Our police force patrols large public terminals day and night, and has too few officers to be seen everywhere. We request the design of a police patrol robot: a wheeled machine that drives itself among the public, films, warns people and connects them to an officer.

1. Ten are needed a year. It is a premium product: availability counts for more than price.
2. The maker is a small builder of special machines. The volume doesn't pay for steel moulds or dies.
3. While driving it is at most 1150 mm wide, 1150 mm long and 1900 mm high. It weighs at most 190 kg and can turn round in an aisle of 1.6 m.
4. It works indoors, on hard floors, ramps of 1 in 12 and thresholds of 15 mm, at 1.7 m/s or more. Drips from above must not stop it.
5. It runs on 48 V for 8 hours at an average of 280 W, and recharges unattended within 3 hours. Our inductive stations have their transmitter's centre 400 mm above the floor.
6. The main camera's lens rises to at least 2.0 m within 25 s. It turns endlessly at 90 degrees a second, and tilts from 15 degrees below level to 80 above at 50 degrees a second. Other cameras always watch all round.
7. It shows moving text, warns with lights, siren and voice, and has a call button.
8. It stops before it reaches a person in its path. People around it can reach an emergency stop. A hand under the sinking camera bears at most 50 N. Without power, staff can push it.
9. People will sit or step on it: level surfaces beside the body carry 100 kg.
10. Computers are reached behind locks. In a van it is strapped down at its corners, with 500 N each.

# The design

**1. Loads to design for**

At 190 kg each of four wheels carries 190 × 9.81 / 4 = 466 N. A ramp of 1 in 12 asks only 7.5 N m a wheel. A 15 mm threshold asks 466 N × 75 mm = 35 N m. The hardest duty depends on the steering.

**2. Turning in 1.6 m**

- A steered axle on a 506 mm wheelbase, at 35 degrees of lock, sweeps nearly 3 m. It loses.
- Two driven wheels with castors turn easily. But a 125 mm castor needs a push of 0.85 times its load to climb 15 mm; a 390 mm tyre needs 0.42.
- Four driven 390 mm tyres steer by skidding. About its middle the robot sweeps 1.37 m.

The price is scrub. With a grip of 0.7, a turn on the spot asks 466 × 0.7 × 253/374 × 0.195 = 43 N m a wheel.

**3. Wheel drives**

A 48 V, 400 W servo motor and a 32:1 planetary reducer give 1.27 × 32 × 0.94 = 38 N m continuously and 60 at peak, so turns use the peak. Speed is 3000/32 = 94 rpm, or 1.91 m/s.

The reducer isn't counted on to carry the wheel, though the stiff coupling may pass it some load. A 25 mm axle of 42CrMo4 runs in two 6205 bearings with their middles 33 mm apart. Wheel load and skidding force bend it with 466 × 0.0515 + 326 × 0.195 = 88 N m, or 57 MPa. A slit coupling clamps each shaft for about 80 N m, above the spring brake's 2 × 32 = 64; keys back it up.

**4. A tub that holds the drives in line**

Two 12.7 mm plates of 6061 take the drive housings and their threads. Each weighs about 3.2 kg; in steel it would be 9.4. Sheet 5052, welded to them, forms the tub's other walls and the box above it. The bumper and its guards are steel, because they take the knocks. Rubber flaps end 20 mm above the floor, clear of the thresholds. At four corners, pairs of M6 nuts behind stainless plates take lashing eyes.

**5. Energy**

A 48 V, 50 Ah cassette gives 2400 / 280 = 8.6 hours. It slides in low down from the rear, onto a blind-mate socket. The 30 A charge receiver sits 402 mm above the floor, behind a formed ABS housing that lets the field through.

**6. A deck that people sit on**

Formed ABS of 3 mm won't carry a person. Under the level skin beside and behind the tower lies a 6.35 mm frame of 6061 on steel pillars. Over its widest span, 270 mm, 1000 N on a strip 100 mm wide gives 67,500 / 672 = 100 MPa. A hard step, counted double, gives 201, against about 240 at yield; a 4.76 mm frame would see 358.

**7. Tower and skin**

Four 30 mm profiles carry the tower. Most flat and folded faces are 5052 sheet; shapes that don't fold are printed. The two large deck halves are vacuum formed with 3 degrees of draft, which needs only a simple form. Two locked doors open onto the computers.

**8. A lens above 2.0 m on a robot below 1.9 m**

A fixed mast breaks the height limit. A belt lift needs a brake. A Tr16 × 4 screw at an efficiency of 0.32 holds itself.

- The motor lifts 2π × 0.32 × 0.8 / 0.004 = 400 N; the moving part weighs an estimated 37 N.
- At 450 rpm the 600 mm stroke takes 20 s.
- A 30 × 3 mm tube slides in a 50 mm square column. Fully raised, 197 mm still lie between the outer ends of its guides.
- Two spring plungers press the acetal carriage into one corner of the column, so the extrusion's tolerance gives no free yaw.

**9. A hand under the sinking head**

The carriage only stands on the nut block. Two shoulder screws tie them with 100 − 58 = 42 mm of lost motion. The drums stop 4 mm apart, so anything up to 46 mm thick bears the weight alone. Past that, the screws pull down a sticking mast with about 75 N.

**10. Pan and tilt**

Each axis has a stepper and a 16:60 belt, rated at half its holding torque.

- Pan: 0.06 × 3.75 = 0.22 N m. About 1.5 kg at a 60 mm radius, brought to 100 degrees a second in 0.1 s, needs 0.1.
- Tilt: 0.03 × 3.75 = 0.11 N m. The balanced ball needs about 0.02.

A slip ring allows endless pan. A pin in a groove ends the tilt, so the camera's lead can't wind up.

**11. Seeing and stopping**

Six cameras at 60 degrees ring the lower drum. A safety scanner looks through a slot in the nose, over about 170 degrees. From 1.91 m/s, 0.13 s of delay and 4.2 m/s² give 0.7 m, inside a field of 0.9 m. Close to people the relay allows 0.1 m/s: 0.05 s of delay and the braking take 6 mm, within the contact edge's overtravel of 8 mm. At 0.25 m/s they would take 20, and an edge 24 mm deep can't press flat.

Emergency stops with 40 mm palm heads stand proud on the nose, 1.04 m up, and on the hump behind the neck. A sunk one would take fingers, not a palm, and from the front the sign and the neck hide the one behind.

**12. Leads**

The wheel motors' leads stay in the chassis. One coiled lead round the column feeds the head and stacks in a drained pot. Plugs are keyed. The drive tray's leads have loops, so that it can be lowered before they are unplugged.

**Making**

- Plates and panels: laser cut; panels folded, chassis and bumper TIG welded.
- Axles, housings, spindle, trunnions: turned, with both bearings of a wheel's housing in one bore.
- Neck, drums, cup, pods, yoke: filament printed. Ball and arm covers: nylon powder.
- Bought: tyres, rims, motors, reducers, bearings, screw, battery, computers, sensors, lamps.

**Assembly**

1. Weld and coat the chassis.
2. Build four drives on the bench; screw each in through its side plate.
3. Fit drive tray, power tray, charge receiver, housing and battery.
4. Build mast and posts on the deck plate, and set it on the chassis.
5. Fit deck frame, skirts, wheels, bumper and deck halves.
6. Fit trays, scanner, shoulder, nose, covers, wing, hump and rear panel.
7. Set the head on the mast.

For service, the battery leaves at the rear and the power tray with its fuses at the front. The motor drivers are reached only from below.

**Check against the brief**

1. Ten a year, premium: no hard tools needed; not costed. Availability isn't shown: failure rates, repair times and spares have to be worked out.
2. Maker: met; pieces are cut, folded, turned, printed or formed on simple forms, without steel moulds or dies.
3. Size: met, 1026 wide over the rivets, 1031 long, 1700 high; turning circle 1.37 m. Mass: 171 kg, an estimate to be weighed.
4. Speed: met, 1.91 m/s. Ramp and threshold: met on torque; the rubber flaps just brush the foot of such a ramp. Drips: to be tested; the head is drained, not sealed.
5. Running time: 8.6 hours at 280 W, but only from a new cassette emptied fully; aged below 2240 / 2400 = 93% it misses 8. A larger cassette must be fitted before release; the average draw is to be measured. Charging: 50/30 = 1.7 hours plus the taper, to be tested. The contact edge reaches 62 mm ahead of the housing; the buyer must confirm that the stations leave room for it.
6. Lens: met, 2.22 m at its lowest angle, in 20 s. Pan 100 and tilt 60 degrees a second, −20 to 90 degrees: met. All-round view: to be tested.
7. LED sign, lights, siren, speakers, call button: met.
8. Stopping: missed below the scanner's plane, beside and behind, where no safety-rated sensor looks; elsewhere to be tested. Emergency stop: met, from the front on the nose and from behind on the hump, 1.04 and 1.17 m up; from the sides both lie about 0.5 m in. Hand: met lying flat, 37 N by estimate; missed for a fist or a hand on edge, up to 112 N. Pushing: the brake release has its own cells; effort to be tested.
9. 100 kg: met on the framed level deck, for a hard step too, at 201 MPa against about 240; the narrow strips of skin beyond the frame are to be tested.
10. Locked doors: met. Lashing: to be tested; the eyes aren't in the model yet, and must be chosen for 500 N each.

**Weak spots**

- The emergency stops stand proud, so a chance knock can stop the robot until staff reset it. How soon they can come must be asked of the buyer.
- A fist or an arm thicker than 46 mm under the head can bear 37 + 75 = 112 N. A switch must stop the motor once the carriage leaves the nut block; its lead must travel along, and a sticking mast then stays up until staff free it.
- The scanner's plane is about 757 mm up and misses low objects. The rear and the sides, which swing out in a turn, have no contact edge, only low speed and sensors that aren't safety rated. Further safety scanners must watch the front, the rear and both sides low down.
- With the centre of mass at an estimated 0.5 m, the rear wheels lift at 253/500 × 9.81 = 5.0 m/s². A full stop down a ramp reaches that, and the spring brakes alone could exceed it. Braking must be tuned and tested. Its force, the spring brakes' included, must stay below that limit, at the price of a longer stop downhill, which the scanner's field must be set to cover.
- The deck's front slopes have no frame under them, though people will step there too. A tilted frame of the same 6.35 mm plate must lie beneath them, on added pillars at most 270 mm apart; where these stand, clear of the loudspeakers and of the deck plate's openings, has to be worked out.
- Even gentle acceleration with the mast up can press in a plunger by 0.95 mm, and the camera nods about 6 mm. The controller must bar driving until the mast is down.
- The tyres are the only suspension. At full speed a 15 mm threshold drives the axles upward at 1.91 × 75/180 = 0.8 m/s; the shock to bearings, mast and electronics has to be worked out before release.

The model that follows doesn't have the mast's switch, the further scanners, the limited braking force or the frame under the slopes. All of them protect people, so its release waits for every one, and for the larger cassette too.

design.py (build123d, millimetres) builds the pieces and their assembly, and ends with product, the parts list, where each made piece names the folder of its shop programs. Its other words: bodies: what moves as one, the first standing still; joins: how the copies of a body hold; joints: a tree, each at 0 in the pose drawn; stops: copies that meet at the end of a range; couples: gears, screws, belts and cables; rolls: how it runs on the floor; cables: drawn only; order: each copy with the way it comes from, and how far; show: about six seconds of the product at work; along: threaded on before the wire is fixed; yearly: how many are made in a year; spec: the ratings, loads, sizes and flows of such a product; drives: what moves each axis; tools: tool points with their payload; unit: two parts of one bought reducer or screw. Part 1 of 6:

FILE: design.py
"""Four-wheeled police patrol robot with a rising mast and a pan-tilt camera.

The front is toward -y, the robot's left is +x. Body panels are drawn in the robot's frame,
the pieces of a wheel drive along their axle, and those of mast and head on the mast's axis.
"""
import functools
import math

from build123d import *


UP, DOWN, LEFT, RIGHT, FRONT, REAR = (0, 0, 1), (0, 0, -1), (1, 0, 0), (-1, 0, 0), (0, -1, 0), (0, 1, 0)
SIDES = (1, -1)
CUT = Mode.SUBTRACT

# Stock
THIN, CASE, SKIN, SHEET, PLATE, THICK, HEAVY = 1.21, 1.52, 1.9, 3.04, 4.76, 6.35, 12.7
WALL = 3  # formed and printed covers
RUBBER, TREAD, SHIELD_T, TOW_T = 3, 1, 2, 9.53

# Standard parts
PITCH = {2.5: 0.45, 3: 0.5, 4: 0.7, 5: 0.8, 6: 1, 8: 1.25, 10: 1.5}
CLEAR = {2.2: 2.6, 2.5: 2.9, 3: 3.4, 4: 4.5, 5: 5.5, 6: 6.6, 8: 9, 10: 11}
HEADS = {  # across, high, key
    "ISO4762": {2.5: (4.5, 2.5, 2), 3: (5.5, 3, 2.5), 4: (7, 4, 3), 5: (8.5, 5, 4), 6: (10, 6, 5), 8: (13, 8, 6)},
    "ISO7380": {3: (5.7, 1.65, 2), 4: (7.6, 2.2, 2.5), 5: (9.5, 2.75, 3), 6: (10.5, 3.3, 4)},
    "ISO10642": {5: (11.2, 3.1, 3)},
    "ISO4017": {10: (16, 6.4, 0)},
    "TAPPING": {2.2: (4.2, 1.8, 1.5), 2.9: (5.5, 2.4, 2), 4.2: (8, 3.5, 3)},
}
CLINCH = {4: (5.4, 7.9, 2), 5: (6.4, 8.7, 2), 6: (8.7, 11, 4)}  # shank, body, height
PILOT, RIVET_HOLE, GROMMET_HOLE = {2.2: 1.8, 2.9: 2.3, 4.2: 3.4}, 4.1, 6.4
WASHERS = {"ISO7089 M3": (3.2, 7, 0.5), "ISO7093 M4": (4.3, 12, 1)}
INSERT_HOLE = {6: 8, 8: 9.7}  # heat-set inserts are drawn without the knurl that melts into the wall
BEARINGS = {"6205": (25, 52, 15), "6000": (10, 26, 8), "6804": (20, 32, 7), "6802": (15, 24, 5), "688": (8, 16, 5)}

# Wheels; the stations of a drive are measured along the axle from the robot's middle
TYRE_D, TYRE_W, TRACK, WHEELBASE = 390, 160, 748, 506
AXLE_Z, AXLE_Y = TYRE_D / 2, WHEELBASE / 2
GROOVES, ZIGZAGS = (-48, -24, 0, 24, 48), 36
BEAD_D, BEAD_W, LIP_D = 203, 124, 222  # 8 inch rim
ENCODER_AT, BRAKE_AT, MOTOR_AT, REDUCER_AT, HOUSING_AT = 8, 22, 52, 138, 222
TUB_X, FLANGE_END, HOUSING_END, CAP_END = HOUSING_AT + HEAVY, 245, 332, 341
SPIGOT_D, FLANGE_D, BARREL_D, REGISTER_D = 94, 130, 76, 46
INNER_BEARING, OUTER_BEARING = 282, 315
SEAL_AT, REDUCER_FLANGE = CAP_END - 7.5, 8
SHOULDER_AT = OUTER_BEARING + BEARINGS["6205"][2]
AXLE_AT, THREAD_AT, HUB_AT, HUB_FACE, DISC_FACE = 249, 273, 347, 361, 371
HUB_D, HUB_PILOT, STUB_D, SEAL = 130, 50, 20, (30, 47, 7)
TIGHT = 0.01  # interference of a ball bearing's ring
AXLE_SEAT = BEARINGS["6205"][0] + TIGHT
COUPLING_AT, COUPLING_END, COUPLING_D, COUPLING_SLIT, CLAMP_WAY, CLAMP_TAPS = 226, 272.7, 44, 1.6, 9, 18
PLUG_SEAT, PLUG_SHANK, PLUG_LAND = 26, 8, 2  # the housing's flat, measured from the clamp screws' seats
KEY_W, KEY_L, KEY_SUNK, KEY_AT = 6, 20, 3.5, 261  # DIN 6885 A
WHEEL_PCD, HOUSING_PCD, CAP_PCD, REDUCER_PCD, MOTOR_PCD = 100, 112, 64, 78, 70

# Chassis
TUB_Y, TUB_LOW, TUB_FLOOR, LOBE_R = 330, 152, 160, 68
CROSS_Y, BELLY = TUB_Y + PLATE, TUB_FLOOR - PLATE
LUG_X, LUG_Z, PORT_Z, PORT_D = 180, 142, 228, 50
BOX_X, BOX_FRONT, BOX_REAR, BOX_LOW, BOX_CORNER = 270, -402, 452, 310, 20
PLATE_TOP = 513
BOX_TOP, BOX_FLOOR = PLATE_TOP - THICK, BOX_LOW + SHEET
BATTERY, BATTERY_PLUG, RAIL_X = (436, 380, 100), (44, 18, 20), 223
BATTERY_Z, BULKHEAD_Y, CHARGE_WAY = BOX_FLOOR + 3 + BATTERY[2] / 2, BOX_REAR - BATTERY[1] - 30, 24
SNOUT_Z, SNOUT_RIM, SNOUT_FACE, SNOUT_CREASE, SNOUT_FRONT = 402, (277, 102), (242, 70), -443, -497
SNOUT_BACK = BOX_FRONT - SHEET
RAIL_HALF, RAIL_Y, RAIL_Z, RAIL = 369, -505, 208, (60, 25, 2)
GUARD = [(365, -499), (465, -499), (508, -452), (508, -310)]
GUARD_TOP, GUARD_LOW, FLAP_LOW, FLAP_H, RIVET_Z = RAIL_Z - RAIL[1] / 2, 70, 20, 85, 88
GUARD_ROOT, GUARD_LEG, GUARD_NECK_R = 265, 32, 8  # the angle by which a guard hangs under the rail
FLAP_W = {"Front flap": 96, "Corner flap": 58, "Side flap": 136}
SKIRT_X, SKIRT_Y, SKIRT_LEAN = 352, 245, 10.5
STAY_Z, STAY_W = 165, 50

# Deck
DRAFT, DECK_R = 3, 7
DECK_X, DECK_FRONT, DECK_REAR, DECK_CORNER, DECK_SEAM = 370, -490, 472, 123, -50
DECK_TOP, DECK_BROW, DECK_SLOPE = 631, 596, 158
SONAR_D, LAMP, LAMP_WAY, MAGNET_SEAT = 20, (92, 28, 9), 12, 10.2
RECESS_LOW, RECESS_TOP, RECESS_H, DEPTH_EYE_Z = 96, 72, 63, 553
DEPTH_EYE_BOSS = 5  # leaves of an M3 x 8 the 3 mm that the camera's rear holes take
HATCH, HATCH_WAY, HATCH_Z = (280, 100), (230, 72), 566
WELL_X, WELL_FRONT, WELL_REAR, SCANNER_WELL = 152, -170, 236, (55, -320)
FRAME_TOP = DECK_TOP - WALL
PILLAR_H, PILLAR_STUD = FRAME_TOP - THICK - PLATE_TOP, 6
RIM_GAP = 0.5  # the deck rests on its frame, and its trimmed rim clears the deck plate
FAN_Y, HAND_HOLE, DRAIN_D, DRAIN_AT = 278, 60, 8, (-290, 0)

# Tower
CORE_X, SHOULDER_Z, SHOULDER_FRONT, SHOULDER_REAR, SHOULDER_LOW = 150, 1106, -118, 238, 932
FRAME_X = CORE_X - SKIN
POST, POST_Y = 30, (-25, 215)
POST_X = FRAME_X - SHEET - POST / 2
NOSE_Y, NOSE_Z, NOSE_LEAN, NOSE_FLAT, CHEEK_DEPTH, NOSE_END = -482, 598, 23.2, 40, 141, -46
SLOT_X, SLOT_Z, SCAN_PLATE_X, SCAN_PLATE_Z, SCANNER_Y = 128, (742, 772), 143, (699, 888), -290
CALL_Z, MIC_Z, STOP_Z, BUTTON_HOLE, CALL_TRAVEL, STOP_TRAVEL, STOP_BOX = 944, 974, 1040, 22.3, 3, 5, 52
SIDE_X, LEDGE_Z, SIDE_SWEEP, SIDE_REAR, BACK_X, BACK_Y = 273, 967, 76, 221, 223, 266
UPSTAND_Z, DRIVER_WAY = 984, 12
DOOR_Y, DOOR_Z, DOOR_GAP, PIVOT = (-80, 165), (658, 894), 2, 11
LOCK_Y, LOCK_Z, KNOB_Z = -56, 835, 778
SCREEN, SCREEN_Z, BEZEL_X, BEZEL_T, BEZEL_PILOT = (360, 184), 861, 198, 12, 11
TRAY_Y, TRAY_Z, BOARD, BOARD_HOLES = 95, (640, 928), (120, 90, 1.6), (110, 80)
BOARD_LIFT, SOCKET_PITCH, SOCKET_ROW = 15, 10, -38
BOARD_SOCKETS = {k + 1: (k - 4.5) * SOCKET_PITCH for k in range(10)}
SIGN_X, SIGN_FRONT, SIGN_BACK, SIGN_TOP, MATRIX, MATRIX_Z = 213, -60, -9, 1240, (376, 96), 1190
CAP_BROW, CAP_TOP, EYE = 1128, 1140, (36, 22, 8)
HUMP_X, HUMP_TOP, HUMP_BROW, HUMP_FOOT, STOP_SUNK = 137, 1207, 175, 1122, 6

# Wing: y, outer x, underside, top
POD = [(-28, 316, 985, 1097), (200, 372, 985, 1116), (437, 351, 1035, 1120), (472, 320, 1043, 1120)]
POD_EDGE, POD_SEAM, POD_CREASE, POD_BULKHEAD = 13, POD[1][0], 1030, 6
BLINKER, BLINKER_AT, LIGHT_BAR, LIGHT_BAR_AT = (126, 42, 17), (236, 1066), (114, 22, 22), (234, 1008)
DISH_D, DISH_H, ANTENNA_X, ANTENNA_Y = 146, 27, 240, 357
ANTENNA_HOLE, POD_WAY_D, WING_LAP = 16.4, 26, 8
BRACKET_X, BRACKET_Y, BRACKET_HALF, BRACKET_Z = (106, 155), 102, (106, 84), (1005, 1157)
CARRIER_BACK, CARRIER_PLAY = 24, 0.5

# Mast
MAST_Y, STROKE, LEAD = 57, 600, 4
TUBE_D, TUBE_WALL, TUBE_Z = 30, 3, (594, 1397)
COLUMN, COLUMN_WALL, COLUMN_TOP = 50, 3, 1364
FOOT_TOP = PLATE_TOP + THICK
BLOCK_Z, BLOCK_D, BLOCK_FLANGE, BLOCK_PCD, SCREW_BEARINGS = (507, 540), 40, 98, 86, (516, 532)
COLUMN_BORE = COLUMN - 2 * COLUMN_WALL  # 43.1 to 44.9 as extruded
NUT_BLOCK, NUT_Z, NUT_D, NUT_L, NUT_PCD, NUT_FLANGE = 42.8, 554, 24, 24, 34, 8
CARRIAGE, CARRIAGE_Z, CARRIAGE_BORE, PLUNGER_D = 42, (570, 628), 25, 8
CARRIAGE_SHIFT = (COLUMN_BORE - CARRIAGE) / 2 - 0.05
CARRIAGE_BACK = CARRIAGE / 2 - CARRIAGE_SHIFT
TIE_D, TIE_L, TIE_THREAD, TIE_HEAD, TIE_PCD, TIE_HOLE, TIE_TAP = 4, 100, (3, 7), (7, 3, 2.5), 45, 5.2, 10
LIFT_OFF = TIE_L - (CARRIAGE_Z[1] - CARRIAGE_Z[0])
BUSH_Z, BUSH_D, WIPER = (1324, 1374), 72, (38, 5)
MAST_BELT_Z, COIL_D = 497, 90

# Belts: pitch, teeth of the belt, of the motor's pulley and of the driven one, width, cord height, tooth depth
MAST_BELT, PAN_BELT, TILT_BELT = (3, 75, 24, 24, 9, 0.38, 1.2), (2, 90, 16, 60, 6, 0.25, 0.75), (2, 150, 16, 60, 6, 0.25, 0.75)

# Head
NECK_D, NECK_FOOT, DRUM_Z, DRUM_D, PAD_R, PAD_W, DRUM_EYE_Z, NEST_D = 178, 146, (1274, 1302, 1373), 260, 138, 76, 1334, 110
POT_D, POT_WALL, POT_TOP, FUNNEL = NEST_D + 5, 2, 1347, 23
CROWN_Z, CROWN_D, CROWN_EDGE, CROWN_TAIL = (1377, 1460), 220, 21, (76, 152)
CUP_TOP, CUP_D = 1551, (142, 171, 182)
PAN_TOP, SPACER_H = CROWN_Z[1] - WALL, 40
PAN_LOW = PAN_TOP - PLATE
HEAD_TOP = PAN_LOW - SPACER_H
HEAD_LOW = HEAD_TOP - PLATE
PAN_BEARINGS, PAN_BELT_Z, SPINDLE_Z = (PAN_LOW - 25, PAN_LOW - 7), 1470.5, (1420, 1475, 1482)
SLIP_RING_D, CORE_HOLE, YOKE_FOOT = 12.5, 10, 10
TILT_SEATS = [BEARINGS[number][1] - 0.06 for number in ("688", "6802")]
TILT_Z, BALL_D, BALL_X, FACE_Y, FACE_D, LENS_UP, LAMP_DOWN = 1625, 150, 58, -52, 102, 18, 30
YOKE_D, YOKE_LOW, YOKE_DECK, CHEEK_R, CHEEK_X, LEG_X, TILT_BELT_X = 164, 1552, 1571, 55.5, (59, 65), (54, 58), 70.5
TILT_RANGE, TILT_OVERRUN = (-20, 90), 1
TILT_PIN_D, TILT_PIN_SEAT, TILT_PIN_R, TILT_GROOVE = 5, 4.97, 40, (6, 4)
ZOOM_SEAT, BALANCE_FLOOR = (48, 18), 48
ARM_RIM = 1  # the arm covers end in a square land, not a feather edge


def tan(degrees):
    return math.tan(math.radians(degrees))


def pitch_radii(belt):
    return [teeth * belt[0] / (2 * math.pi) for teeth in belt[2:4]]


def centres(belt):
    """The distance between the pulleys at which the belt is taut."""
    small, large = pitch_radii(belt)
    length = belt[0] * belt[1]
    span = length / 2
    for _ in range(20):
        slant = math.asin((large - small) / span)
        span = (length - math.pi * (large + small) - 2 * slant * (large - small)) / (2 * math.cos(slant))
    return span


MAST_MOTOR_Y, PAN_MOTOR_Y, TILT_MOTOR_Z = centres(MAST_BELT), centres(PAN_BELT), TILT_Z - centres(TILT_BELT)


# ---------------------------------------------------------------- Places

def site(point=(0, 0, 0), z=UP, x=None):
    """A place whose z axis points along z; its x axis is level unless given."""
    z = Vector(z).normalized()
    return Plane(point, x or (LEFT if abs(z.Z) > 0.999999 else Vector(UP).cross(z)), z).location


def axis_of(place):
    return Plane(place).z_dir


def across(v):
    x, y, z = v
    return Vector(-x, y, z)


def both(*places):
    """The places on the left, then their images on the right."""
    return [*places, *(site(across(p.position), across(axis_of(p)), -across(Plane(p).x_dir)) for p in places)]


def ring(diameter, count, z, start=0, way=UP):
    return [Rot(0, 0, start + 360 * k / count) * site((diameter / 2, 0, z), way) for k in range(count)]


def grid(width, length, z=0, way=UP):
    """The corners of a rectangle, or the ends of a line if one size is 0."""
    return [site((x, y, z), way) for x in sorted({width / 2, -width / 2}) for y in sorted({length / 2, -length / 2})]


def row(count, pitch, y=0, z=0):
    return [Pos((k - (count - 1) / 2) * pitch, y, z) for k in range(count)]


def on(parents, places):
    return [parent * place for parent in parents for place in places]


def lift(places, height):
    return on(places, [Pos(0, 0, height)])


def behind(places, grip):
    """Where the nuts of these screws sit."""
    return on(places, [site((0, 0, -grip), DOWN)])


def nose(x, z):
    """The point of the nose's skin at that width and height."""
    return Vector(x, NOSE_Y + (z - NOSE_Z) * tan(NOSE_LEAN) + max(abs(x) - NOSE_FLAT, 0) * CHEEK_DEPTH / (CORE_X - NOSE_FLAT), z)


def on_nose(x, z):
    sweep = math.copysign(CHEEK_DEPTH / (CORE_X - NOSE_FLAT), x) if abs(x) > NOSE_FLAT else 0
    return site(nose(x, z), (sweep, -1, tan(NOSE_LEAN)))


def on_deck(x, y, way, z=PLATE_TOP):
    """The place on the deck's drafted wall above the point x, y of its rim."""
    way = Vector(way).normalized()
    return site(Vector(x, y, z) - way * (z - PLATE_TOP) * tan(DRAFT), way + Vector(0, 0, tan(DRAFT)))


def deck_slope(x, y, way):
    return site(on_deck(x, y, way, DECK_BROW).position, Vector(way).normalized() * (DECK_TOP - DECK_BROW) + Vector(0, 0, DECK_SLOPE))


def pod_row(y):
    a, b = next(((a, b) for a, b in zip(POD, POD[1:]) if y <= b[0]), POD[-2:])
    return [u + (v - u) * (y - a[0]) / (b[0] - a[0]) for u, v in zip(a, b)]


def on_wing(x, y):
    return site((x, y, pod_row(y)[3]), (0, pod_row(y)[3] - pod_row(y + 1)[3], 1), LEFT)


def on_guard(k):
    a, b = Vector(GUARD[k]), Vector(GUARD[k + 1])
    return site((a + b) / 2 + Vector(0, 0, RIVET_Z), (b - a).cross(Vector(UP)))


def on_tray(side, y, z):
    return site((side * FRAME_X, y, z), (side, 0, 0))


HERE = [Location()]
MAST = [Pos(0, MAST_Y, 0)]
WHEEL_NAMES = ["front left", "rear left", "front right", "rear right"]
WHEELS = [site((0, y, AXLE_Z), (side, 0, 0), UP) for side in SIDES for y in (-AXLE_Y, AXLE_Y)]
FRONT_CORNER = (DECK_X - DECK_CORNER / 2, DECK_FRONT + DECK_CORNER / 2, (1, -1, 0))
REAR_CORNER = (DECK_X - DECK_CORNER / 2, DECK_REAR - DECK_CORNER / 2, (1, 1, 0))
SKIRT_FOOT = site((SKIRT_X + (BOX_TOP - RIVET_Z) * tan(SKIRT_LEAN), 0, RIVET_Z), (1, 0, tan(SKIRT_LEAN)))
HUMP_SLOPE = site((0, HUMP_BROW, HUMP_TOP), (0, HUMP_TOP - HUMP_FOOT, SHOULDER_REAR - HUMP_BROW)) * Pos(0, -47, 0)
POD_WAY = site((CORE_X, 50, 1045), LEFT)
WING_WAY = site((CORE_X, 290, 1072), LEFT)
TILT_ENDS = [site((0, 0, TILT_Z), way, UP) for way in (LEFT, RIGHT)]
DRUM_PADS = [Rot(0, 0, 60 * k) * site((0, -PAD_R, DRUM_EYE_Z), FRONT) for k in range(6)]

# Hole patterns that two pieces share, in those pieces' own frames
WHEEL_BOLTS = ring(WHEEL_PCD, 4, DISC_FACE, 45)
HOUSING_SCREWS = ring(HOUSING_PCD, 6, FLANGE_END, 30)
CAP_SCREWS = ring(CAP_PCD, 4, CAP_END, 45)
REDUCER_SCREWS = [Rot(0, 0, a) * site((REDUCER_PCD / 2, 0, HOUSING_AT - REDUCER_FLANGE), DOWN) for a in (68, 112, 248, 292)]
MOTOR_SCREWS = ring(MOTOR_PCD, 4, REDUCER_AT - 8, 45, DOWN)
HUB_SCREW = [site((11.5, 5, REDUCER_AT + 14), REAR)]
CLAMP_SCREWS = on([site((-15.5, 5, (COUPLING_AT + COUPLING_END) / 2), REAR, UP)], row(4, 11.5))
PLUG_FLAT = site((0, CLAMP_SCREWS[2].position.Y + PLUG_SEAT, 0), REAR, LEFT)
BOARD_SUPPORTS = grid(*BOARD_HOLES) + [site((0, SOCKET_ROW + 10, 0))]
LASHING_SCREWS = on([Pos(0, 4)], grid(32, 0, SHEET))
BLOCK_SCREWS = ring(BLOCK_PCD, 2, BLOCK_Z[0], 20, DOWN) + ring(BLOCK_PCD, 2, BLOCK_Z[0], -20, DOWN)
FOOT_BOLTS = on([Pos(0, 20)], grid(124, 150, FOOT_TOP))
MAST_MOTOR_HOLES, NEMA14, NEMA11 = ring(35, 4, 0, 45), grid(26, 26), grid(23, 23)
MAST_MOTOR_SCREWS = on([site((0, MAST_MOTOR_Y, PLATE_TOP), DOWN)], MAST_MOTOR_HOLES)
NUT_SCREWS = ring(NUT_PCD, 4, NUT_Z - NUT_FLANGE, 45, DOWN)
TIE_SCREWS = ring(TIE_PCD, 2, CARRIAGE_Z[0], -45)
CARRIAGE_PINS = [site((0, side * 19.5, 611), (0, side, 0)) for side in SIDES]
PLUNGERS = [site((0, 0, 586), way) * Pos(0, 0, CARRIAGE_BACK) for way in (RIGHT, FRONT)]
BUSH_SCREWS = both(site((COLUMN / 2, 0, 1354), LEFT))
LIMIT_SENSORS = [site((COLUMN / 2, 0, NUT_Z - NUT_FLANGE / 2 + rise), LEFT) for rise in (0, STROKE)]
HEAD_PIN, HEAD_SET_SCREW = [site((20, 0, 1387), LEFT)], [site((0, -TUBE_D / 2 - 8, 1380), FRONT)]
HEAD_SCREWS = ring(58, 4, HEAD_TOP, 45)
SPACERS = ring(116, 4, HEAD_TOP, 45)
CUP_SCREWS = ring(116, 2, CROWN_Z[1] + WALL, 25) + ring(116, 2, CROWN_Z[1] + WALL, -25)
CORE_WAYS = [Pos(0, y, HEAD_LOW) for y in (0, -15)]
PAN_HOUSING_SCREWS = ring(51, 4, PAN_TOP, 45)
PAN_MOTOR_SCREWS = on([Pos(0, PAN_MOTOR_Y, PAN_TOP)], NEMA14)
TILT_MOTOR = [site((LEG_X[0], 0, TILT_MOTOR_Z), LEFT, FRONT)]
TILT_MOTOR_SCREWS = lift(on(TILT_MOTOR, NEMA11), LEG_X[1] - LEG_X[0])
YOKE_SCREWS = ring(30, 4, SPINDLE_Z[2] + YOKE_FOOT, 45)
ARM_SCREWS = [site((71, side * 33, 1596), LEFT) for side in SIDES]
ZOOM_SCREWS = on([site((0, 46, TILT_Z + 10), REAR)], grid(28, 0))
ZOOM_HOLES = on([Pos(0, 10 - LENS_UP)], grid(28, 0, FACE_Y + WALL - 40))
NECK_SCREWS = ring(130, 4, HUMP_TOP - WALL, 45, DOWN)
DRUM_SCREWS = ring(226, 6, DRUM_Z[0] + WALL, 0, DOWN)
COIL_HEAD, NECK_WAYS = site((-47, 0, HEAD_LOW), DOWN), grid(122, 0, HUMP_TOP)
COIL_FOOT, POT_DRAIN = site((-40, 0, SHOULDER_Z + POT_WALL)), site((0, 40, SHOULDER_Z))
NECK_VENTS = [Rot(0, 0, turn) * site((0, 0, z), REAR) for turn, z in ((0, 1250), (56, 1243), (-56, 1243))]
PAN_WAY = site((0, -35, PAN_LOW))
PAN_HOME, TILT_HOME = site((0, -48, SPINDLE_Z[2] - 6)), site((-CHEEK_X[1], 0, TILT_Z + 30), RIGHT)
TILT_PIN = [site((CHEEK_X[1], 0, TILT_Z + TILT_PIN_R), LEFT)]
PAN_MAGNET, TILT_MAGNET = site((0, -48, SPINDLE_Z[2]), DOWN), site((-BALL_X, 0, TILT_Z + 30), RIGHT)

# Bought units that stand on two ears: width, length, height
EARED = {"Motor driver": (140, 110, 45), "Converter 24 V": (130, 75, 38), "Converter 12 V": (130, 75, 38), "Brake chopper": (60, 70, 35), "Contactor": (56, 50, 54),
         "Main fuse": (90, 34, 36), "Branch fuse": (90, 40, 30), "Precharge relay": (60, 34, 30), "Safety relay": (140, 60, 90), "Fuse block": (140, 70, 36),
         "Isolator": (64, 46, 80), "Brake release": (64, 66, 80), "Inertial sensor": (40, 36, 20), "Head terminal": (76, 36, 30)}
DRIVE_UNITS = ("Motor driver", "Converter 24 V", "Converter 12 V", "Brake chopper")
POWER_UNITS = ("Contactor", "Main fuse", "Branch fuse", "Precharge relay", "Safety relay", "Fuse block")
DECK_UNITS = ("Isolator", "Brake release", "Inertial sensor", "Head terminal")
EAR, EAR_T = 12, 4
# Bought units with tapped holes in their backs: pattern, thread, and the thickness that carries them
BACKED = {"Computer": ((100, 100), 4, SHEET), "Router": (BOARD_HOLES, 3, SHEET), "Mast driver": ((0, 50), 4, SHEET), "Service stop": ((0, 50), 4, SHEET),  # VESA 100
          "Laser scanner": ((70, 40), 5, SHEET), "Amplifier": ((70, 0), 4, SHEET), "Charge receiver": ((240, 80), 5, SHEET), "Siren": ((66, 0), 6, PLATE),
          "Battery": ((300, 0), 6, SHEET), "LED matrix": ((340, 50), 4, CASE), "Rear screen": ((100, 100), 4, SKIN), "Corner lamp": ((60, 0), 3, WALL),
          "Blinker": ((90, 0), 3, WALL), "Light bar": ((90, 0), 3, WALL), "Depth camera": ((45, 0), 3, DEPTH_EYE_BOSS), "Battery socket": ((76, 0), 4, SHEET)}
SPEAKER_HOLES, SPEAKER_RIM, FAN_HOLES, FAN_H, FILTER_BASE = (53, 53), 2, (50, 50), 29, 2
COMPUTER, ROUTER, MAST_DRIVER, AMPLIFIER, HEAD_DRIVER = (200, 130, 66), (130, 92, 42), (66, 80, 32), (110, 46, 70), (60, 34, 20)
# Keyed sockets of bought units: width, height and depth, then their places
POWER_PLUG, PLUG, SMALL_PLUG = (16, 12, 8), (12, 8, 8), (7, 4, 4)
SOCKETS = {
    "Motor driver": (POWER_PLUG, row(6, 23, -45) + row(6, 23, 45)), "Converter 24 V": (PLUG, row(2, 40, -28)), "Converter 12 V": (PLUG, row(2, 40, -28)),
    "Brake chopper": (POWER_PLUG, row(1, 0, 24)), "Branch fuse": (POWER_PLUG, row(4, 22)), "Precharge relay": (PLUG, row(3, 18)),
    "Safety relay": (PLUG, row(7, 19, 14) + on([Pos(4, 0)], row(7, 19, -14))), "Fuse block": (PLUG, row(9, 14, 24) + row(8, 14, 4)),
    "Head terminal": (PLUG, row(4, 18)), "Inertial sensor": (SMALL_PLUG, HERE)}
SOCKETS = {name: (size, lift(places, EARED[name][2])) for name, (size, places) in SOCKETS.items()} | {
    "Brake release": (PLUG, on([site((0, -EARED["Brake release"][1] / 2, 50), FRONT)], row(4, 14))),
    "Contactor": (SMALL_PLUG, [site((0, -EARED["Contactor"][1] / 2, 42), FRONT)]),
    "Computer": (PLUG, on([site((-COMPUTER[0] / 2, 0, 30), RIGHT, REAR)], row(6, 20, -12) + row(6, 20, 12))),
    "Router": (PLUG, [place * Pos(0, 16 * (-1) ** k) for k, place in enumerate(row(8, 14, 0, ROUTER[2]))]),
    "Mast driver": (PLUG, [place * Pos(0, 16 * (-1) ** k) for k, place in enumerate(row(5, 10, 0, MAST_DRIVER[2]))]),
    "Laser scanner": (PLUG, on([site((0, 50, 82), REAR, LEFT)], row(3, 24))),
    "Amplifier": (PLUG, on([site((0, AMPLIFIER[1] / 2, 30), REAR, LEFT)], row(5, 20))),
    "Charge receiver": (POWER_PLUG, [site(z=DOWN)]), "Depth camera": (SMALL_PLUG, [site(z=DOWN)]), "Drum camera": (SMALL_PLUG, [Pos(0, 0, 8)]),
    "Head driver": (PLUG, [*both(site((HEAD_DRIVER[0] / 2, 0, 12), LEFT)), *on([site((0, HEAD_DRIVER[1] / 2, 8), REAR, LEFT)], row(2, 14)), Pos(0, -4, HEAD_DRIVER[2])]),
    "Zoom block": (SMALL_PLUG, [site((-24, -LENS_UP, FACE_Y + WALL), RIGHT), site((0, -32, -30), FRONT)]),
}
# Capped studs for the lugs of the 100 A poles
STUD_D, STUD_H = 12, 10
STUDS = {"Contactor": row(2, 28, 0, EARED["Contactor"][2]), "Main fuse": row(2, 50, 0, EARED["Main fuse"][2]), "Battery socket": grid(24, 0, way=DOWN),
         "Isolator": on([site((0, -EARED["Isolator"][1] / 2, 50), FRONT)], row(2, 30))}

AT = {
    "Side plate": [Pos(TUB_X - HEAVY, 0, 0), Pos(-TUB_X, 0, 0)],
    "Battery rail": [site((side * RAIL_X, 255, BOX_FLOOR), UP, (-side, 0, 0)) for side in SIDES],
    "Lashing plate": both(*(site((LUG_X, end * CROSS_Y, LUG_Z), (0, end, 0)) for end in SIDES)),
    "Tow plate": [site((0, TUB_Y, AXLE_Z), FRONT)],
    "Bumper foot": both(site((LUG_X, -CROSS_Y, 224), FRONT)),
    "Bumper arm": [Pos(side * LUG_X, -CROSS_Y - THICK, RAIL_Z) for side in SIDES],
    "Bumper rail": [Pos(0, RAIL_Y, RAIL_Z)],
    "Contact edge": [Pos(0, RAIL_Y - RAIL[0] / 2, RAIL_Z)],
    "Skirt": [Location(), Rot(0, 0, 180)],
    "Front flap": both(on_guard(0)), "Corner flap": both(on_guard(1)), "Side flap": both(on_guard(2)) + both(SKIRT_FOOT),
    "Wheel bearing outer": on(WHEELS, [Pos(0, 0, INNER_BEARING), Pos(0, 0, OUTER_BEARING)]),
    "Axle nut": on(WHEELS, [site((0, 0, INNER_BEARING), DOWN)]),
    "Motor driver": [Pos(0, y, BELLY) for y in (-115, 115)],
    "Converter 24 V": [Pos(95, 0, BELLY)], "Converter 12 V": [Pos(-95, 0, BELLY)], "Brake chopper": [Pos(130, -94, BELLY)],
    "Contactor": [Pos(x, -232, BOX_FLOOR + THICK) for x in (-20, -120)], "Main fuse": [Pos(110, -232, BOX_FLOOR + THICK)],
    "Branch fuse": [Pos(x, -287, BOX_FLOOR + THICK) for x in (65, -145)], "Precharge relay": [Pos(-40, -287, BOX_FLOOR + THICK)],
    "Safety relay": [Pos(-95, -352, BOX_FLOOR + THICK)], "Fuse block": [Pos(95, -352, BOX_FLOOR + THICK)],
    "Isolator": [Pos(50, 412, PLATE_TOP)], "Brake release": [Pos(-50, 412, PLATE_TOP)], "Inertial sensor": [Pos(185, 45, PLATE_TOP)], "Head terminal": [Pos(0, 200, PLATE_TOP)],
    "Battery": [site((0, BOX_REAR, BATTERY_Z), FRONT)], "Battery socket": [site((130, BULKHEAD_Y, BATTERY_Z), REAR)],
    "Charge receiver": [site((0, SNOUT_BACK - SHEET, SNOUT_Z), FRONT)],
    "Siren": [site((0, -TUB_Y, 265), REAR)],
    "Speaker": both(site((311, -290, PLATE_TOP))), "Fan": both(site((311, FAN_Y, PLATE_TOP))),
    "Blanking grommet": both(*(site((315, y, BOX_TOP)) for y in (-362, 348))),
    "Deck pillar": both(*(site((x, y, PLATE_TOP)) for x, y in ((225, -3), (225, 200), (110, -255), (225, -100))))
                   + both(*(site((x, y, PLATE_TOP)) for x, y in ((330, -115), (330, 10), (330, 195), (262, 385), (135, 440)))) + [site((0, 255, PLATE_TOP))],
    "Sonar": both(on_deck(204, DECK_FRONT, FRONT, 560), on_deck(DECK_X, -246, LEFT, 576), on_deck(DECK_X, 225, LEFT, 576), on_deck(184, DECK_REAR, REAR, 578)),
    "Corner lamp": both(on_deck(*FRONT_CORNER, 562), on_deck(*REAR_CORNER, 576)),
    "Depth camera": [site((0, DECK_FRONT + 46, DEPTH_EYE_Z), FRONT)],
    "Deck hatch": [on_deck(0, DECK_REAR, REAR, HATCH_Z)],
    "Tower post": both(*(site((POST_X, y, PLATE_TOP)) for y in POST_Y)),
    "Wing bracket": [Pos(0, BRACKET_Y, 0) * Rot(0, 0, turn) for turn in (0, 180)],
    "Electronics tray": [Pos(FRAME_X - SHEET, 0, 0), Pos(-FRAME_X, 0, 0)],
    "Computer": [on_tray(1, TRAY_Y, 725), on_tray(-1, TRAY_Y, 725) * Rot(0, 0, 180)],
    "Router": [on_tray(1, 135, 862)], "Service stop": [on_tray(1, 25, 850)], "Mast driver": [on_tray(-1, 25, 850)],
    "Body controller": lift([on_tray(-1, 135, 862)], BOARD_LIFT),
    "Laser scanner": [Pos(0, SCANNER_Y, DECK_TOP + SHEET)], "Amplifier": [Pos(0, -205, DECK_TOP + SHEET)],
    "Call button": [on_nose(0, CALL_Z)], "Microphone": behind([on_nose(0, MIC_Z)], SKIN),
    "Door": [Pos(SIDE_X - SKIN, 0, 0), Pos(-SIDE_X, 0, 0)],
    "Hinge pin": [site((side * (SIDE_X - PIVOT), DOOR_Y[1] - PIVOT, z), way, (side, 0, 0)) for side in SIDES for z, way in zip(DOOR_Z, (UP, DOWN))],
    "Door stop": both(site((SIDE_X - SKIN, DOOR_Y[0], 712), RIGHT)),
    "Lock barrel": [site((side * SIDE_X, LOCK_Y, LOCK_Z), (side, 0, 0), FRONT) for side in SIDES],
    "Door knob": both(site((SIDE_X, LOCK_Y, KNOB_Z), LEFT)),
    "Rear screen": [site((0, BACK_Y + SKIN, SCREEN_Z), REAR)],
    "LED matrix": [site((0, SIGN_BACK - CASE, MATRIX_Z), FRONT)],
    "Light sensor": [site((-180, SIGN_FRONT, 1123), FRONT), site((-138, BACK_Y + SKIN + EYE[2], 742), REAR)],
    "Stop button": lift([HUMP_SLOPE], -STOP_SUNK) + [on_nose(0, STOP_Z)],
    "Blinker": both(site((BLINKER_AT[0], POD_BULKHEAD, BLINKER_AT[1]), FRONT)),
    "Light bar": both(site((LIGHT_BAR_AT[0], POD_BULKHEAD, LIGHT_BAR_AT[1]), FRONT)),
    "Satellite antenna": both(on_wing(ANTENNA_X, ANTENNA_Y)), "Radio antenna": [on_wing(0, ANTENNA_Y)], "Rear camera": [on_wing(0, 448)],
    "Screw bearing outer": on(MAST, [Pos(0, 0, z) for z in SCREW_BEARINGS]),
    "Mast motor": on(MAST, [site((0, MAST_MOTOR_Y, FOOT_TOP), DOWN, REAR)]),
    "Mast pulley": on(MAST, [site((0, MAST_MOTOR_Y, MAST_BELT_Z), DOWN, REAR), site((0, 0, MAST_BELT_Z))]),
    "Limit sensor": on(MAST, LIMIT_SENSORS), "Drain nipple": on(MAST, [POT_DRAIN]),
    "Drum camera": behind(on(MAST, DRUM_PADS), 9),
    "Head spacer": on(MAST, SPACERS),
    "Head driver": on(MAST, [Pos(0, -56, HEAD_TOP)]),
    "Pan bearing outer": on(MAST, [Pos(0, 0, z) for z in PAN_BEARINGS]),
    "Spindle nut": on(MAST, [site((0, 0, PAN_BEARINGS[0]), DOWN)]),
    "Pan motor": on(MAST, [site((0, PAN_MOTOR_Y, PAN_LOW), UP, REAR)]), "Tilt motor": on(MAST, TILT_MOTOR),
    "Motor pulley": on(MAST, [site((0, PAN_MOTOR_Y, PAN_BELT_Z), UP, REAR), site((TILT_BELT_X, 0, TILT_MOTOR_Z), LEFT, FRONT)]),
    "Pan pulley": on(MAST, [Pos(0, 0, PAN_BELT_Z)]), "Tilt pulley": lift(on(MAST, TILT_ENDS[:1]), TILT_BELT_X),
    "Mast belt": on(MAST, [site((0, 0, MAST_BELT_Z), UP, REAR)]), "Pan belt": on(MAST, [site((0, 0, PAN_BELT_Z), UP, REAR)]),
    "Tilt belt": on(MAST, [site((TILT_BELT_X, 0, TILT_Z), LEFT, DOWN)]),
    "Tilt bearing outer": lift(on(MAST, TILT_ENDS[:1]), CHEEK_X[1] - BEARINGS["688"][2]), "Tilt spacer": lift(on(MAST, TILT_ENDS[:1]), BALL_X),
    "Cable bearing outer": lift(on(MAST, TILT_ENDS[1:]), CHEEK_X[1] - BEARINGS["6802"][2]), "Cable spacer": lift(on(MAST, TILT_ENDS[1:]), BALL_X),
    "Drive trunnion": on(MAST, TILT_ENDS[:1]), "Cable trunnion": on(MAST, TILT_ENDS[1:]),
    "Arm cover": on(MAST, [Location(), Rot(0, 0, 180)]),
    "Camera face": on(MAST, [site((0, FACE_Y + WALL, TILT_Z), FRONT)]),
    "Home sensor": on(MAST, [PAN_HOME, TILT_HOME]),
    "Grommet": [site((-120, -TUB_Y, 240), FRONT), MAST[0] * PAN_WAY], "Core grommet": on(MAST, CORE_WAYS),
}
AT["Rail plug"] = both(site((RAIL_HALF, RAIL_Y, RAIL_Z), LEFT))
AT["Fan filter"] = behind(AT["Fan"], THICK)
AT["Clamp plug"], AT["Plunger"], AT["Tie screw"] = on(WHEELS, CLAMP_SCREWS[2:]), on(MAST, PLUNGERS), on(MAST, TIE_SCREWS)
AT["Blinker LEDs"] = on(AT["Blinker"], grid(0, 19))
AT["Stop head"] = AT["Stop button"] + lift(AT["Service stop"], STOP_BOX)
AT["Stop nut"] = AT["Stop button"][:1] + lift(AT["Stop button"][1:], WALL - SKIN)  # the nose is thinner than the hump
AT["Zoom block"], AT["Camera lamp"] = on(AT["Camera face"], [Pos(0, LENS_UP)]), on(AT["Camera face"], [Pos(0, -LAMP_DOWN)])
AT["Board pillar"] = lift(on(AT["Body controller"], BOARD_SUPPORTS), -BOARD_LIFT)

# Anti-slip pads, in the plane of the deck's corner slope or of its top; those on the right are turned over
PADS = {
    "Inner pad": (deck_slope(*FRONT_CORNER), [(-79, 8), (-4, 8), (-4, 58), (58, 104), (106, 104), (126, 154), (-17, 154)]),
    "Outer pad": (deck_slope(*FRONT_CORNER), [(7, 8), (82, 8), (224, 154), (138, 154), (114, 93), (62, 93), (7, 52)]),
    "Short pad": (site((0, 0, DECK_TOP)), [(286, -190), (354, -122), (354, DECK_SEAM - 1), (286, DECK_SEAM - 1)]),
    "Side pad": (site((0, 0, DECK_TOP)), [(286, DECK_SEAM + 1), (354, DECK_SEAM + 1), (354, 196), (286, 150)]),
    "Rear pad": (site((0, 0, DECK_TOP)), [(286, 163), (354, 209), (354, 341), (240, 455), (224, 455), (224, 296), (286, 234)]),
}
for tread, (seat, _) in PADS.items():
    AT[tread] = [seat, both(seat)[1] * Pos(0, 0, TREAD) * Rot(0, 180, 0)]

# Standard parts: designation and places. Threads in metal are set with medium threadlocker
HARDWARE = {}


def standard(name, designation, places):
    HARDWARE[name], AT[name] = designation, places


def clinched(name, designation, places, grip):
    """Screws with the self-clinching nuts that they go into."""
    standard(f"{name} screw", designation, places)
    standard(f"{name} nut", "CLINCH " + designation.split()[1].split("x")[0], behind(places, grip))


def flap_holes(name):
    return grid(FLAP_W[name] - 30, 0, RUBBER)


def ear_holes(name):
    return grid(EARED[name][0] + EAR, 0, EAR_T)


def screws_of(units):
    return [f"{unit} screw" for unit in units]


standard("Wheel bolt", "ISO4017 M10x20", on(WHEELS, WHEEL_BOLTS))
standard("Housing screw", "ISO4762 M8x25", on(WHEELS, HOUSING_SCREWS))
standard("Cap screw", "ISO4762 M4x20", on(WHEELS, CAP_SCREWS))
standard("Reducer screw", "ISO4762 M6x20", on(WHEELS, REDUCER_SCREWS))
standard("Motor screw", "ISO4762 M5x16", on(WHEELS, MOTOR_SCREWS))
standard("Hub screw", "ISO4762 M4x12", on(WHEELS, HUB_SCREW))
standard("Clamp screw", "ISO4762 M5x16", on(WHEELS, CLAMP_SCREWS))
standard("Tow bolt", "ISO4017 M10x16", both(site((70, CROSS_Y, AXLE_Z), REAR)))
standard("Tow plate screw", "ISO7380 M6x12", both(site((34, CROSS_Y, AXLE_Z - 3), REAR)))
clinched("Lashing", "ISO7380 M6x12", on(AT["Lashing plate"], LASHING_SCREWS), SHEET + PLATE)
clinched("Bumper", "ISO4762 M6x16", on(AT["Bumper foot"], grid(52, 80, THICK)), THICK + PLATE)
clinched("Drive tray", "ISO7380 M6x16", grid(380, 300, BELLY - THICK, DOWN), THICK + PLATE)
clinched("Power door", "ISO7380 M5x10", on(AT["Charge receiver"], grid(460, 130)), 2 * SHEET)
clinched("Power tray", "ISO4762 M6x16", on([Pos(0, -297)], grid(380, 160, BOX_FLOOR + THICK)), THICK + SHEET)
clinched("Battery door", "ISO7380 M5x10", on([site((0, BOX_REAR + SHEET, 368), REAR)], grid(470, 76)), 2 * SHEET)
clinched("Snout", "ISO7380 M5x10", both(*(site((SNOUT_RIM[0] - 22 * tan(DRAFT), SNOUT_BACK - 22, SNOUT_Z + dz), (1, -tan(DRAFT), 0)) for dz in (-55, 55))), WALL + SHEET)
clinched("Deck plate", "ISO4762 M6x16", both(*(site((248, y, PLATE_TOP)) for y in (-370, -150, 80, 390))), THICK + SHEET)
standard("Skirt screw", "ISO7380 M6x10", both(*(site((330, y, BOX_TOP - SHEET), DOWN) for y in (-165, -55, 55, 165))))
standard("Stay screw", "ISO4762 M6x16", both(*(site((TUB_X + SHEET, y, STAY_Z + 22), LEFT) for y in (-13, 13))))
clinched("Skirt foot", "ISO7380 M5x10", both(SKIRT_FOOT * Pos(0, 56)), 2 * SHEET)
clinched("Nose", "ISO7380 M5x10", both(*(site((CORE_X, y, z), LEFT) for y, z in ((-275, 665), (-215, 665), (-100, 948)))), SKIN + SHEET)
clinched("Scanner plate", "ISO7380 M4x6", lift(both(*(on_nose(x, z) for x in (52, 135) for z in (710, 877))), THIN), THIN + SKIN)
clinched("Rear panel", "ISO7380 M4x8", both(*(site((207, BACK_Y + SKIN, z), REAR) for z in (665, 935))), 2 * SKIN)
clinched("Sign", "ISO7380 M4x8", both(site((85, -28, SHOULDER_Z - SHEET), DOWN)), SHEET + CASE)
clinched("Cover", "ISO7380 M4x8", both(*(site((CORE_X, y, UPSTAND_Z - 6.5), LEFT) for y in (5, 180))), SKIN + SHEET)
clinched("Wing", "ISO4762 M6x12", both(*(site((124, BRACKET_Y + y, SHOULDER_Z + SHEET)) for y in (-76, 0, 76))), 2 * SHEET)
clinched("Hump", "ISO7380 M4x12", both(*(site((BRACKET_X[0] + SHEET + 5, BRACKET_Y + y, 1150), LEFT) for y in (-97, 97))), SHEET + 5)
standard("Sign front screw", "TAPPING 2.9x6.5", both(*(site((x, SIGN_FRONT, 1123), FRONT) for x in (155, 205))))
RIVETS = [place for name in FLAP_W for place in on(AT[name], flap_holes(name))]
standard("Guard rivet", "RIVET 4x7.5", lift(RIVETS[:-4], 7.5 - RUBBER - PLATE))
standard("Flap rivet", "RIVET 4x6", RIVETS[-4:])
for unit in EARED:
    standard(f"{unit} screw", "ISO4762 M4x10", on(AT[unit], ear_holes(unit)))
for unit, (pattern, thread, grip) in BACKED.items():
    standard(f"{unit} screw", f"ISO7380 M{thread}x{max(8, 2 * thread)}", on(AT[unit], grid(*pattern, -grip, DOWN)))
standard("Speaker screw", "ISO7380 M3x8", on(AT["Speaker"], grid(*SPEAKER_HOLES, SPEAKER_RIM)))
standard("Fan screw", "ISO4762 M4x35", on(AT["Fan"], grid(*FAN_HOLES, FAN_H)[::3]))
standard("Filter screw", "ISO7380 M4x8", on(AT["Fan filter"], grid(*FAN_HOLES, FILTER_BASE)[::3]))
standard("Post screw", "ISO4762 M8x25", behind(AT["Tower post"], THICK))
standard("Frame screw", "ISO7380 M5x10", both(*(site((FRAME_X, y, z), LEFT) for z in (660, 908, 948) for y in POST_Y)))
AT["Slot nut"] = lift(AT["Frame screw"], -SHEET)
standard("Pillar screw", "ISO7380 M5x20", [p * Pos(0, 0, DECK_TOP - PLATE_TOP + t) for p, t in zip(AT["Deck pillar"], (SKIN, SKIN, SHEET, 0) * 2)])
standard("Deck frame screw", "ISO10642 M5x16", lift(AT["Deck pillar"][len(AT["Pillar screw"]):], FRAME_TOP - PLATE_TOP))
standard("Board pillar screw", "ISO7380 M3x8", behind(AT["Board pillar"], SHEET))
standard("Board screw", "ISO7380 M3x8", lift(AT["Board pillar"], BOARD_LIFT + BOARD[2]))
standard("Hatch magnet", "MAGNET 10x3", on(AT["Deck hatch"], grid(258, 60) + grid(258, 20)))
standard("Knob screw", "ISO7380 M4x8", behind(AT["Door knob"], SKIN))
standard("Bezel screw", "TAPPING 2.9x9.5", both(*(site((189, BACK_Y, z), FRONT) for z in (725, 900))))
standard("Pod screw", "ISO7380 M6x12", both(*(site((BRACKET_X[1] - SHEET, BRACKET_Y + y, z), RIGHT) for y in (-60, 60) for z in (1018, 1078))))
AT["Pod insert"] = lift(AT["Pod screw"], -SHEET)
standard("Carrier screw", "TAPPING 2.9x13", both(*(site((x, CARRIER_BACK - 8, POD[0][3] + 1)) for x in (190, 285))))
standard("Nose cap screw", "TAPPING 4.2x16", both(site((70, -92, SHOULDER_Z - SHEET), DOWN)))
standard("Foot bolt", "ISO4762 M8x25", on(MAST, FOOT_BOLTS))
standard("Foot nut", "ISO4032 M8", behind(AT["Foot bolt"], 2 * THICK))
standard("Block screw", "ISO7380 M4x12", on(MAST, BLOCK_SCREWS))
standard("Screw nut", "ISO4035 M10x0.75", on(MAST, [site((0, 0, SCREW_BEARINGS[0]), DOWN)]))
standard("Mast motor screw", "ISO7380 M4x12", on(MAST, MAST_MOTOR_SCREWS))
standard("Lead nut screw", "ISO4762 M4x20", on(MAST, NUT_SCREWS))
standard("Carriage pin", "ISO2338 4x8", behind(on(MAST, CARRIAGE_PINS), 0))
standard("Bush washer", "ISO7089 M3", on(MAST, BUSH_SCREWS))
standard("Bush screw", "ISO7380 M3x10", lift(AT["Bush washer"], 0.5))
standard("Head set screw", "ISO4026 M5x8", on(MAST, HEAD_SET_SCREW))
standard("Lead gland", "GLAND M16", on(MAST, [COIL_FOOT, COIL_HEAD]))
AT["Gland nut"] = [place * Pos(0, 0, -panel) for place, panel in zip(AT["Lead gland"], (POT_WALL + SHEET, PLATE))]
standard("Head pin", "ISO2338 5x40", behind(on(MAST, HEAD_PIN), 0))
standard("Head screw", "ISO7380 M4x12", on(MAST, HEAD_SCREWS))
standard("Spacer screw", "ISO7380 M4x12", behind(AT["Head spacer"], PLATE))
standard("Pan plate screw", "ISO7380 M4x12", lift(AT["Head spacer"], SPACER_H + PLATE))
standard("Cup washer", "ISO7093 M4", on(MAST, CUP_SCREWS))
standard("Cup screw", "ISO4762 M4x12", lift(AT["Cup washer"], WASHERS["ISO7093 M4"][2]))  # they hold only cup and drum: 0.6 N m, 8 MPa under the washer
standard("Head driver screw", "ISO7380 M3x10", on(AT["Head driver"], grid(40, 0, -PLATE, DOWN)))
standard("Pan housing screw", "ISO7380 M3x10", on(MAST, PAN_HOUSING_SCREWS))
standard("Pan motor screw", "ISO7380 M3x8", on(MAST, PAN_MOTOR_SCREWS))
standard("Tilt motor screw", "ISO4762 M2.5x6", on(MAST, TILT_MOTOR_SCREWS))
standard("Tilt stop pin", f"ISO2338 {TILT_PIN_D}x10", behind(on(MAST, TILT_PIN), 0))
standard("Yoke screw", "ISO4762 M4x16", on(MAST, YOKE_SCREWS))
standard("Arm screw", "TAPPING 2.9x9.5", on(AT["Arm cover"], ARM_SCREWS))
standard("Zoom screw", "ISO4762 M3x10", on(MAST, ZOOM_SCREWS))
AT["Ball insert"] = AT["Tilt spacer"]
standard("Neck screw", "TAPPING 4.2x16", on(MAST, NECK_SCREWS))
standard("Drum screw", "TAPPING 2.9x13", on(MAST, DRUM_SCREWS))
standard("Drum camera screw", "TAPPING 2.2x6.5", on(AT["Drum camera"], grid(28, 0, 1.6)))
standard("Home magnet", "MAGNET 6x3", on(MAST, [PAN_MAGNET, TILT_MAGNET]))
standard("Mast set screw", "ISO4026 M4x4", on(AT["Mast pulley"], [site((7.5, 0, -9.5), LEFT)]))
standard("Motor set screw", "ISO4026 M3x4", on(AT["Motor pulley"], [site((6, 0, -7.5), LEFT)]))
standard("Axis set screw", "ISO4026 M3x6", on(AT["Pan pulley"], [site((16, 0, -8), LEFT)]) + on(AT["Tilt pulley"], [site((9.5, 0, 0), LEFT)]))
for magnet in ("Hatch magnet", "Home magnet"):
    AT[magnet] = lift(AT[magnet], -3)

# ---------------------------------------------------------------- Features, added to the part that is being built

def block(x0, x1, y0, y1, z0, z1, mode=Mode.ADD, at=HERE):
    with Locations(*on(at, [Pos((x0 + x1) / 2, (y0 + y1) / 2, (z0 + z1) / 2)])):
        Box(abs(x1 - x0), abs(y1 - y0), abs(z1 - z0), mode=mode)


def rod(diameter, z0, z1, at=HERE, mode=Mode.ADD):
    with Locations(*lift(at, (z0 + z1) / 2)):
        Cylinder(diameter / 2, abs(z1 - z0), mode=mode)


def bore(diameter, z0, z1, at=HERE):
    rod(diameter, z0, z1, at, CUT)


def blind_taps(thread, depth, at):
    """The core hole's full diameter reaches depth; the thread ends 1.6 pitches short of it."""
    bore(thread - PITCH[thread], -depth, 0, at)
    bore(thread, 1.6 * PITCH[thread] - depth, 0, at)


def relief(diameter, z0, z1):
    bore(diameter + 4, z0, z1)
    rod(diameter, z0, z1)


def raised(sketch, z0, z1, at, mode):
    for place in lift(at, z0):
        extrude(place * sketch, amount=z1 - z0, dir=axis_of(place), mode=mode)


def prism(points, z0, z1, at=HERE, mode=Mode.ADD, radius=0):
    with BuildSketch() as outline:
        Polygon(*points, align=None)
        if radius:
            fillet(outline.vertices(), radius)
    raised(outline.sketch, z0, z1, at, mode)


def pad(width, length, radius, z0, z1, at=HERE, mode=Mode.ADD):
    with BuildSketch() as outline:
        if 2 * radius < length:
            RectangleRounded(width, length, radius)
        else:
            SlotOverall(width, length)
    raised(outline.sketch, z0, z1, at, mode)


def hexagon(flats, z0, z1, mode=Mode.ADD, at=HERE):
    with BuildSketch() as outline:
        RegularPolygon(flats / 2, 6, major_radius=False)
    raised(outline.sketch, z0, z1, at, mode)


def contour(points):
    """A face inside these corners; a corner with a third item is the middle of an arc."""
    with BuildSketch() as outline:
        with BuildLine():
            for a, b, c in zip(points, points[1:] + points[:1], points[2:] + points[:2]):
                if len(b) == 3:
                    ThreePointArc(a, b[:2], c)
                elif len(a) == 2:
                    Line(a, b)
        make_face()
    return outline.sketch


def turned(profile, mode=Mode.ADD):
    """Revolves corners (radius, z) about z."""
    revolve(Plane.XZ * contour(profile), Axis.Z, mode=mode)


def symmetric(half):
    return half + [(-p[0], *p[1:]) for p in reversed(half) if p[0]]


def octagon(x0, x1, y0, y1, corner):
    return [(x0 + corner, y0), (x1 - corner, y0), (x1, y0 + corner), (x1, y1 - corner), (x1 - corner, y1), (x0 + corner, y1), (x0, y1 - corner), (x0, y0 + corner)]


def screw_holes(*names, size=CLEAR.get, place=Location()):
    """Holes along these screws, for clearance unless size says otherwise; place is where the piece stands."""
    for name in names:
        thread, length = map(float, HARDWARE[name].split()[1].lstrip("M").split("x"))
        bore(size(thread), -length - 3, 1, on([place.inverse()], AT[name]))


def tapped_holes(*names, place=Location()):
    screw_holes(*names, size=float, place=place)


def clinch_holes(*names):
    for name in names:
        bore(CLINCH[int(HARDWARE[name][-1])][0], -PLATE - 0.1, 0.1, AT[name])


def faceted(places, inset=0):
    """The convex body that lies behind all these planes."""
    with BuildPart() as body:
        Box(4000, 4000, 4000)
        for place in places:
            split(bisect_by=Plane(place).offset(-inset), keep=Keep.BOTTOM)
    return body.part


def softened(places, radius, inset):
    """The same with round edges."""
    with BuildPart() as body:
        add(faceted(places, radius))
        offset(amount=radius - inset, kind=Kind.ARC)
    return body.part


def folded(thickness, inward, *facets):
    """Sheet metal through flat facets, bent at an inside radius of one thickness.

    The metal lies on the side of the first facet that inward points to. Each further facet is bent
    from the first one that it shares an edge with; other shared edges are open corner seams.
    """
    def edges(corners):
        return list(zip(corners, corners[1:] + corners[:1]))

    def normal(corners):
        return sum((a.cross(b) for a, b in edges(corners)), Vector()).normalized()

    def shared(one, other):
        for i, (a, b) in enumerate(edges(one)):
            run = (b - a).normalized()
            for j, ends in enumerate(edges(other)):
                low, high = sorted((p - a).dot(run) for p in ends)
                if all((p - a).cross(run).length < 0.01 for p in ends) and min(high, (b - a).length) - max(low, 0) > 1:
                    return i, j, run, (ends[1] - ends[0]).dot(run) > 0

    facets = [[Vector(p) for p in facet] for facet in facets]
    if normal(facets[0]).dot(Vector(inward)) > 0:
        facets[0].reverse()
    setback, bends = {}, []
    for k, child in enumerate(facets[1:], 1):
        neighbours = [m for m in range(k) if shared(facets[m], child)]
        if shared(facets[neighbours[0]], child)[3]:
            child.reverse()
        for m in neighbours:
            i, j, run, _ = shared(facets[m], child)
            angle = math.degrees(math.atan2(normal(facets[m]).cross(normal(child)).dot(run), normal(facets[m]).dot(normal(child))))
            radius = thickness * (2 if angle > 0 else 1)
            if m == neighbours[0]:
                bends.append((m, i, k, j, run, angle, radius))
            setback[m, i] = setback[k, j] = radius * tan(abs(angle) / 2) if m == neighbours[0] else thickness * tan(abs(angle) / 2) + 0.2
    flats, solids = [], []
    for k, facet in enumerate(facets):
        inside = [normal(facet).cross((b - a).normalized()) for a, b in edges(facet)]
        flat = []
        for i, corner in enumerate(facet):
            u, v, du, dv = inside[i - 1], inside[i], setback.get((k, (i - 1) % len(facet)), 0), setback.get((k, i), 0)
            flat.append(corner + (u * (du - dv * u.dot(v)) + v * (dv - du * u.dot(v))) / (1 - u.dot(v) ** 2))
        flats.append(flat)
        solids.append(Solid.extrude(Face(Wire.make_polygon(flat)), normal(facet) * -thickness))
    for m, i, k, j, run, angle, radius in bends:
        (a, b), (c, d), out = edges(flats[m])[i], edges(flats[k])[j], normal(facets[m])
        a, b = a + run * max(0, (d - a).dot(run)), b + run * min(0, (c - b).dot(run))
        section = Face(Wire.make_polygon([a, b, b - out * thickness, a - out * thickness]))
        solids.append(Solid.revolve(section, abs(angle), Axis(a - out * math.copysign(radius, angle), run * math.copysign(1, angle))))
    add(solids)


def wall(a, b, z0, z1):
    return [(*a, z0), (*b, z0), (*b, z1), (*a, z1)]


def level(x0, x1, y0, y1, z):
    return [(x0, y0, z), (x1, y0, z), (x1, y1, z), (x0, y1, z)]
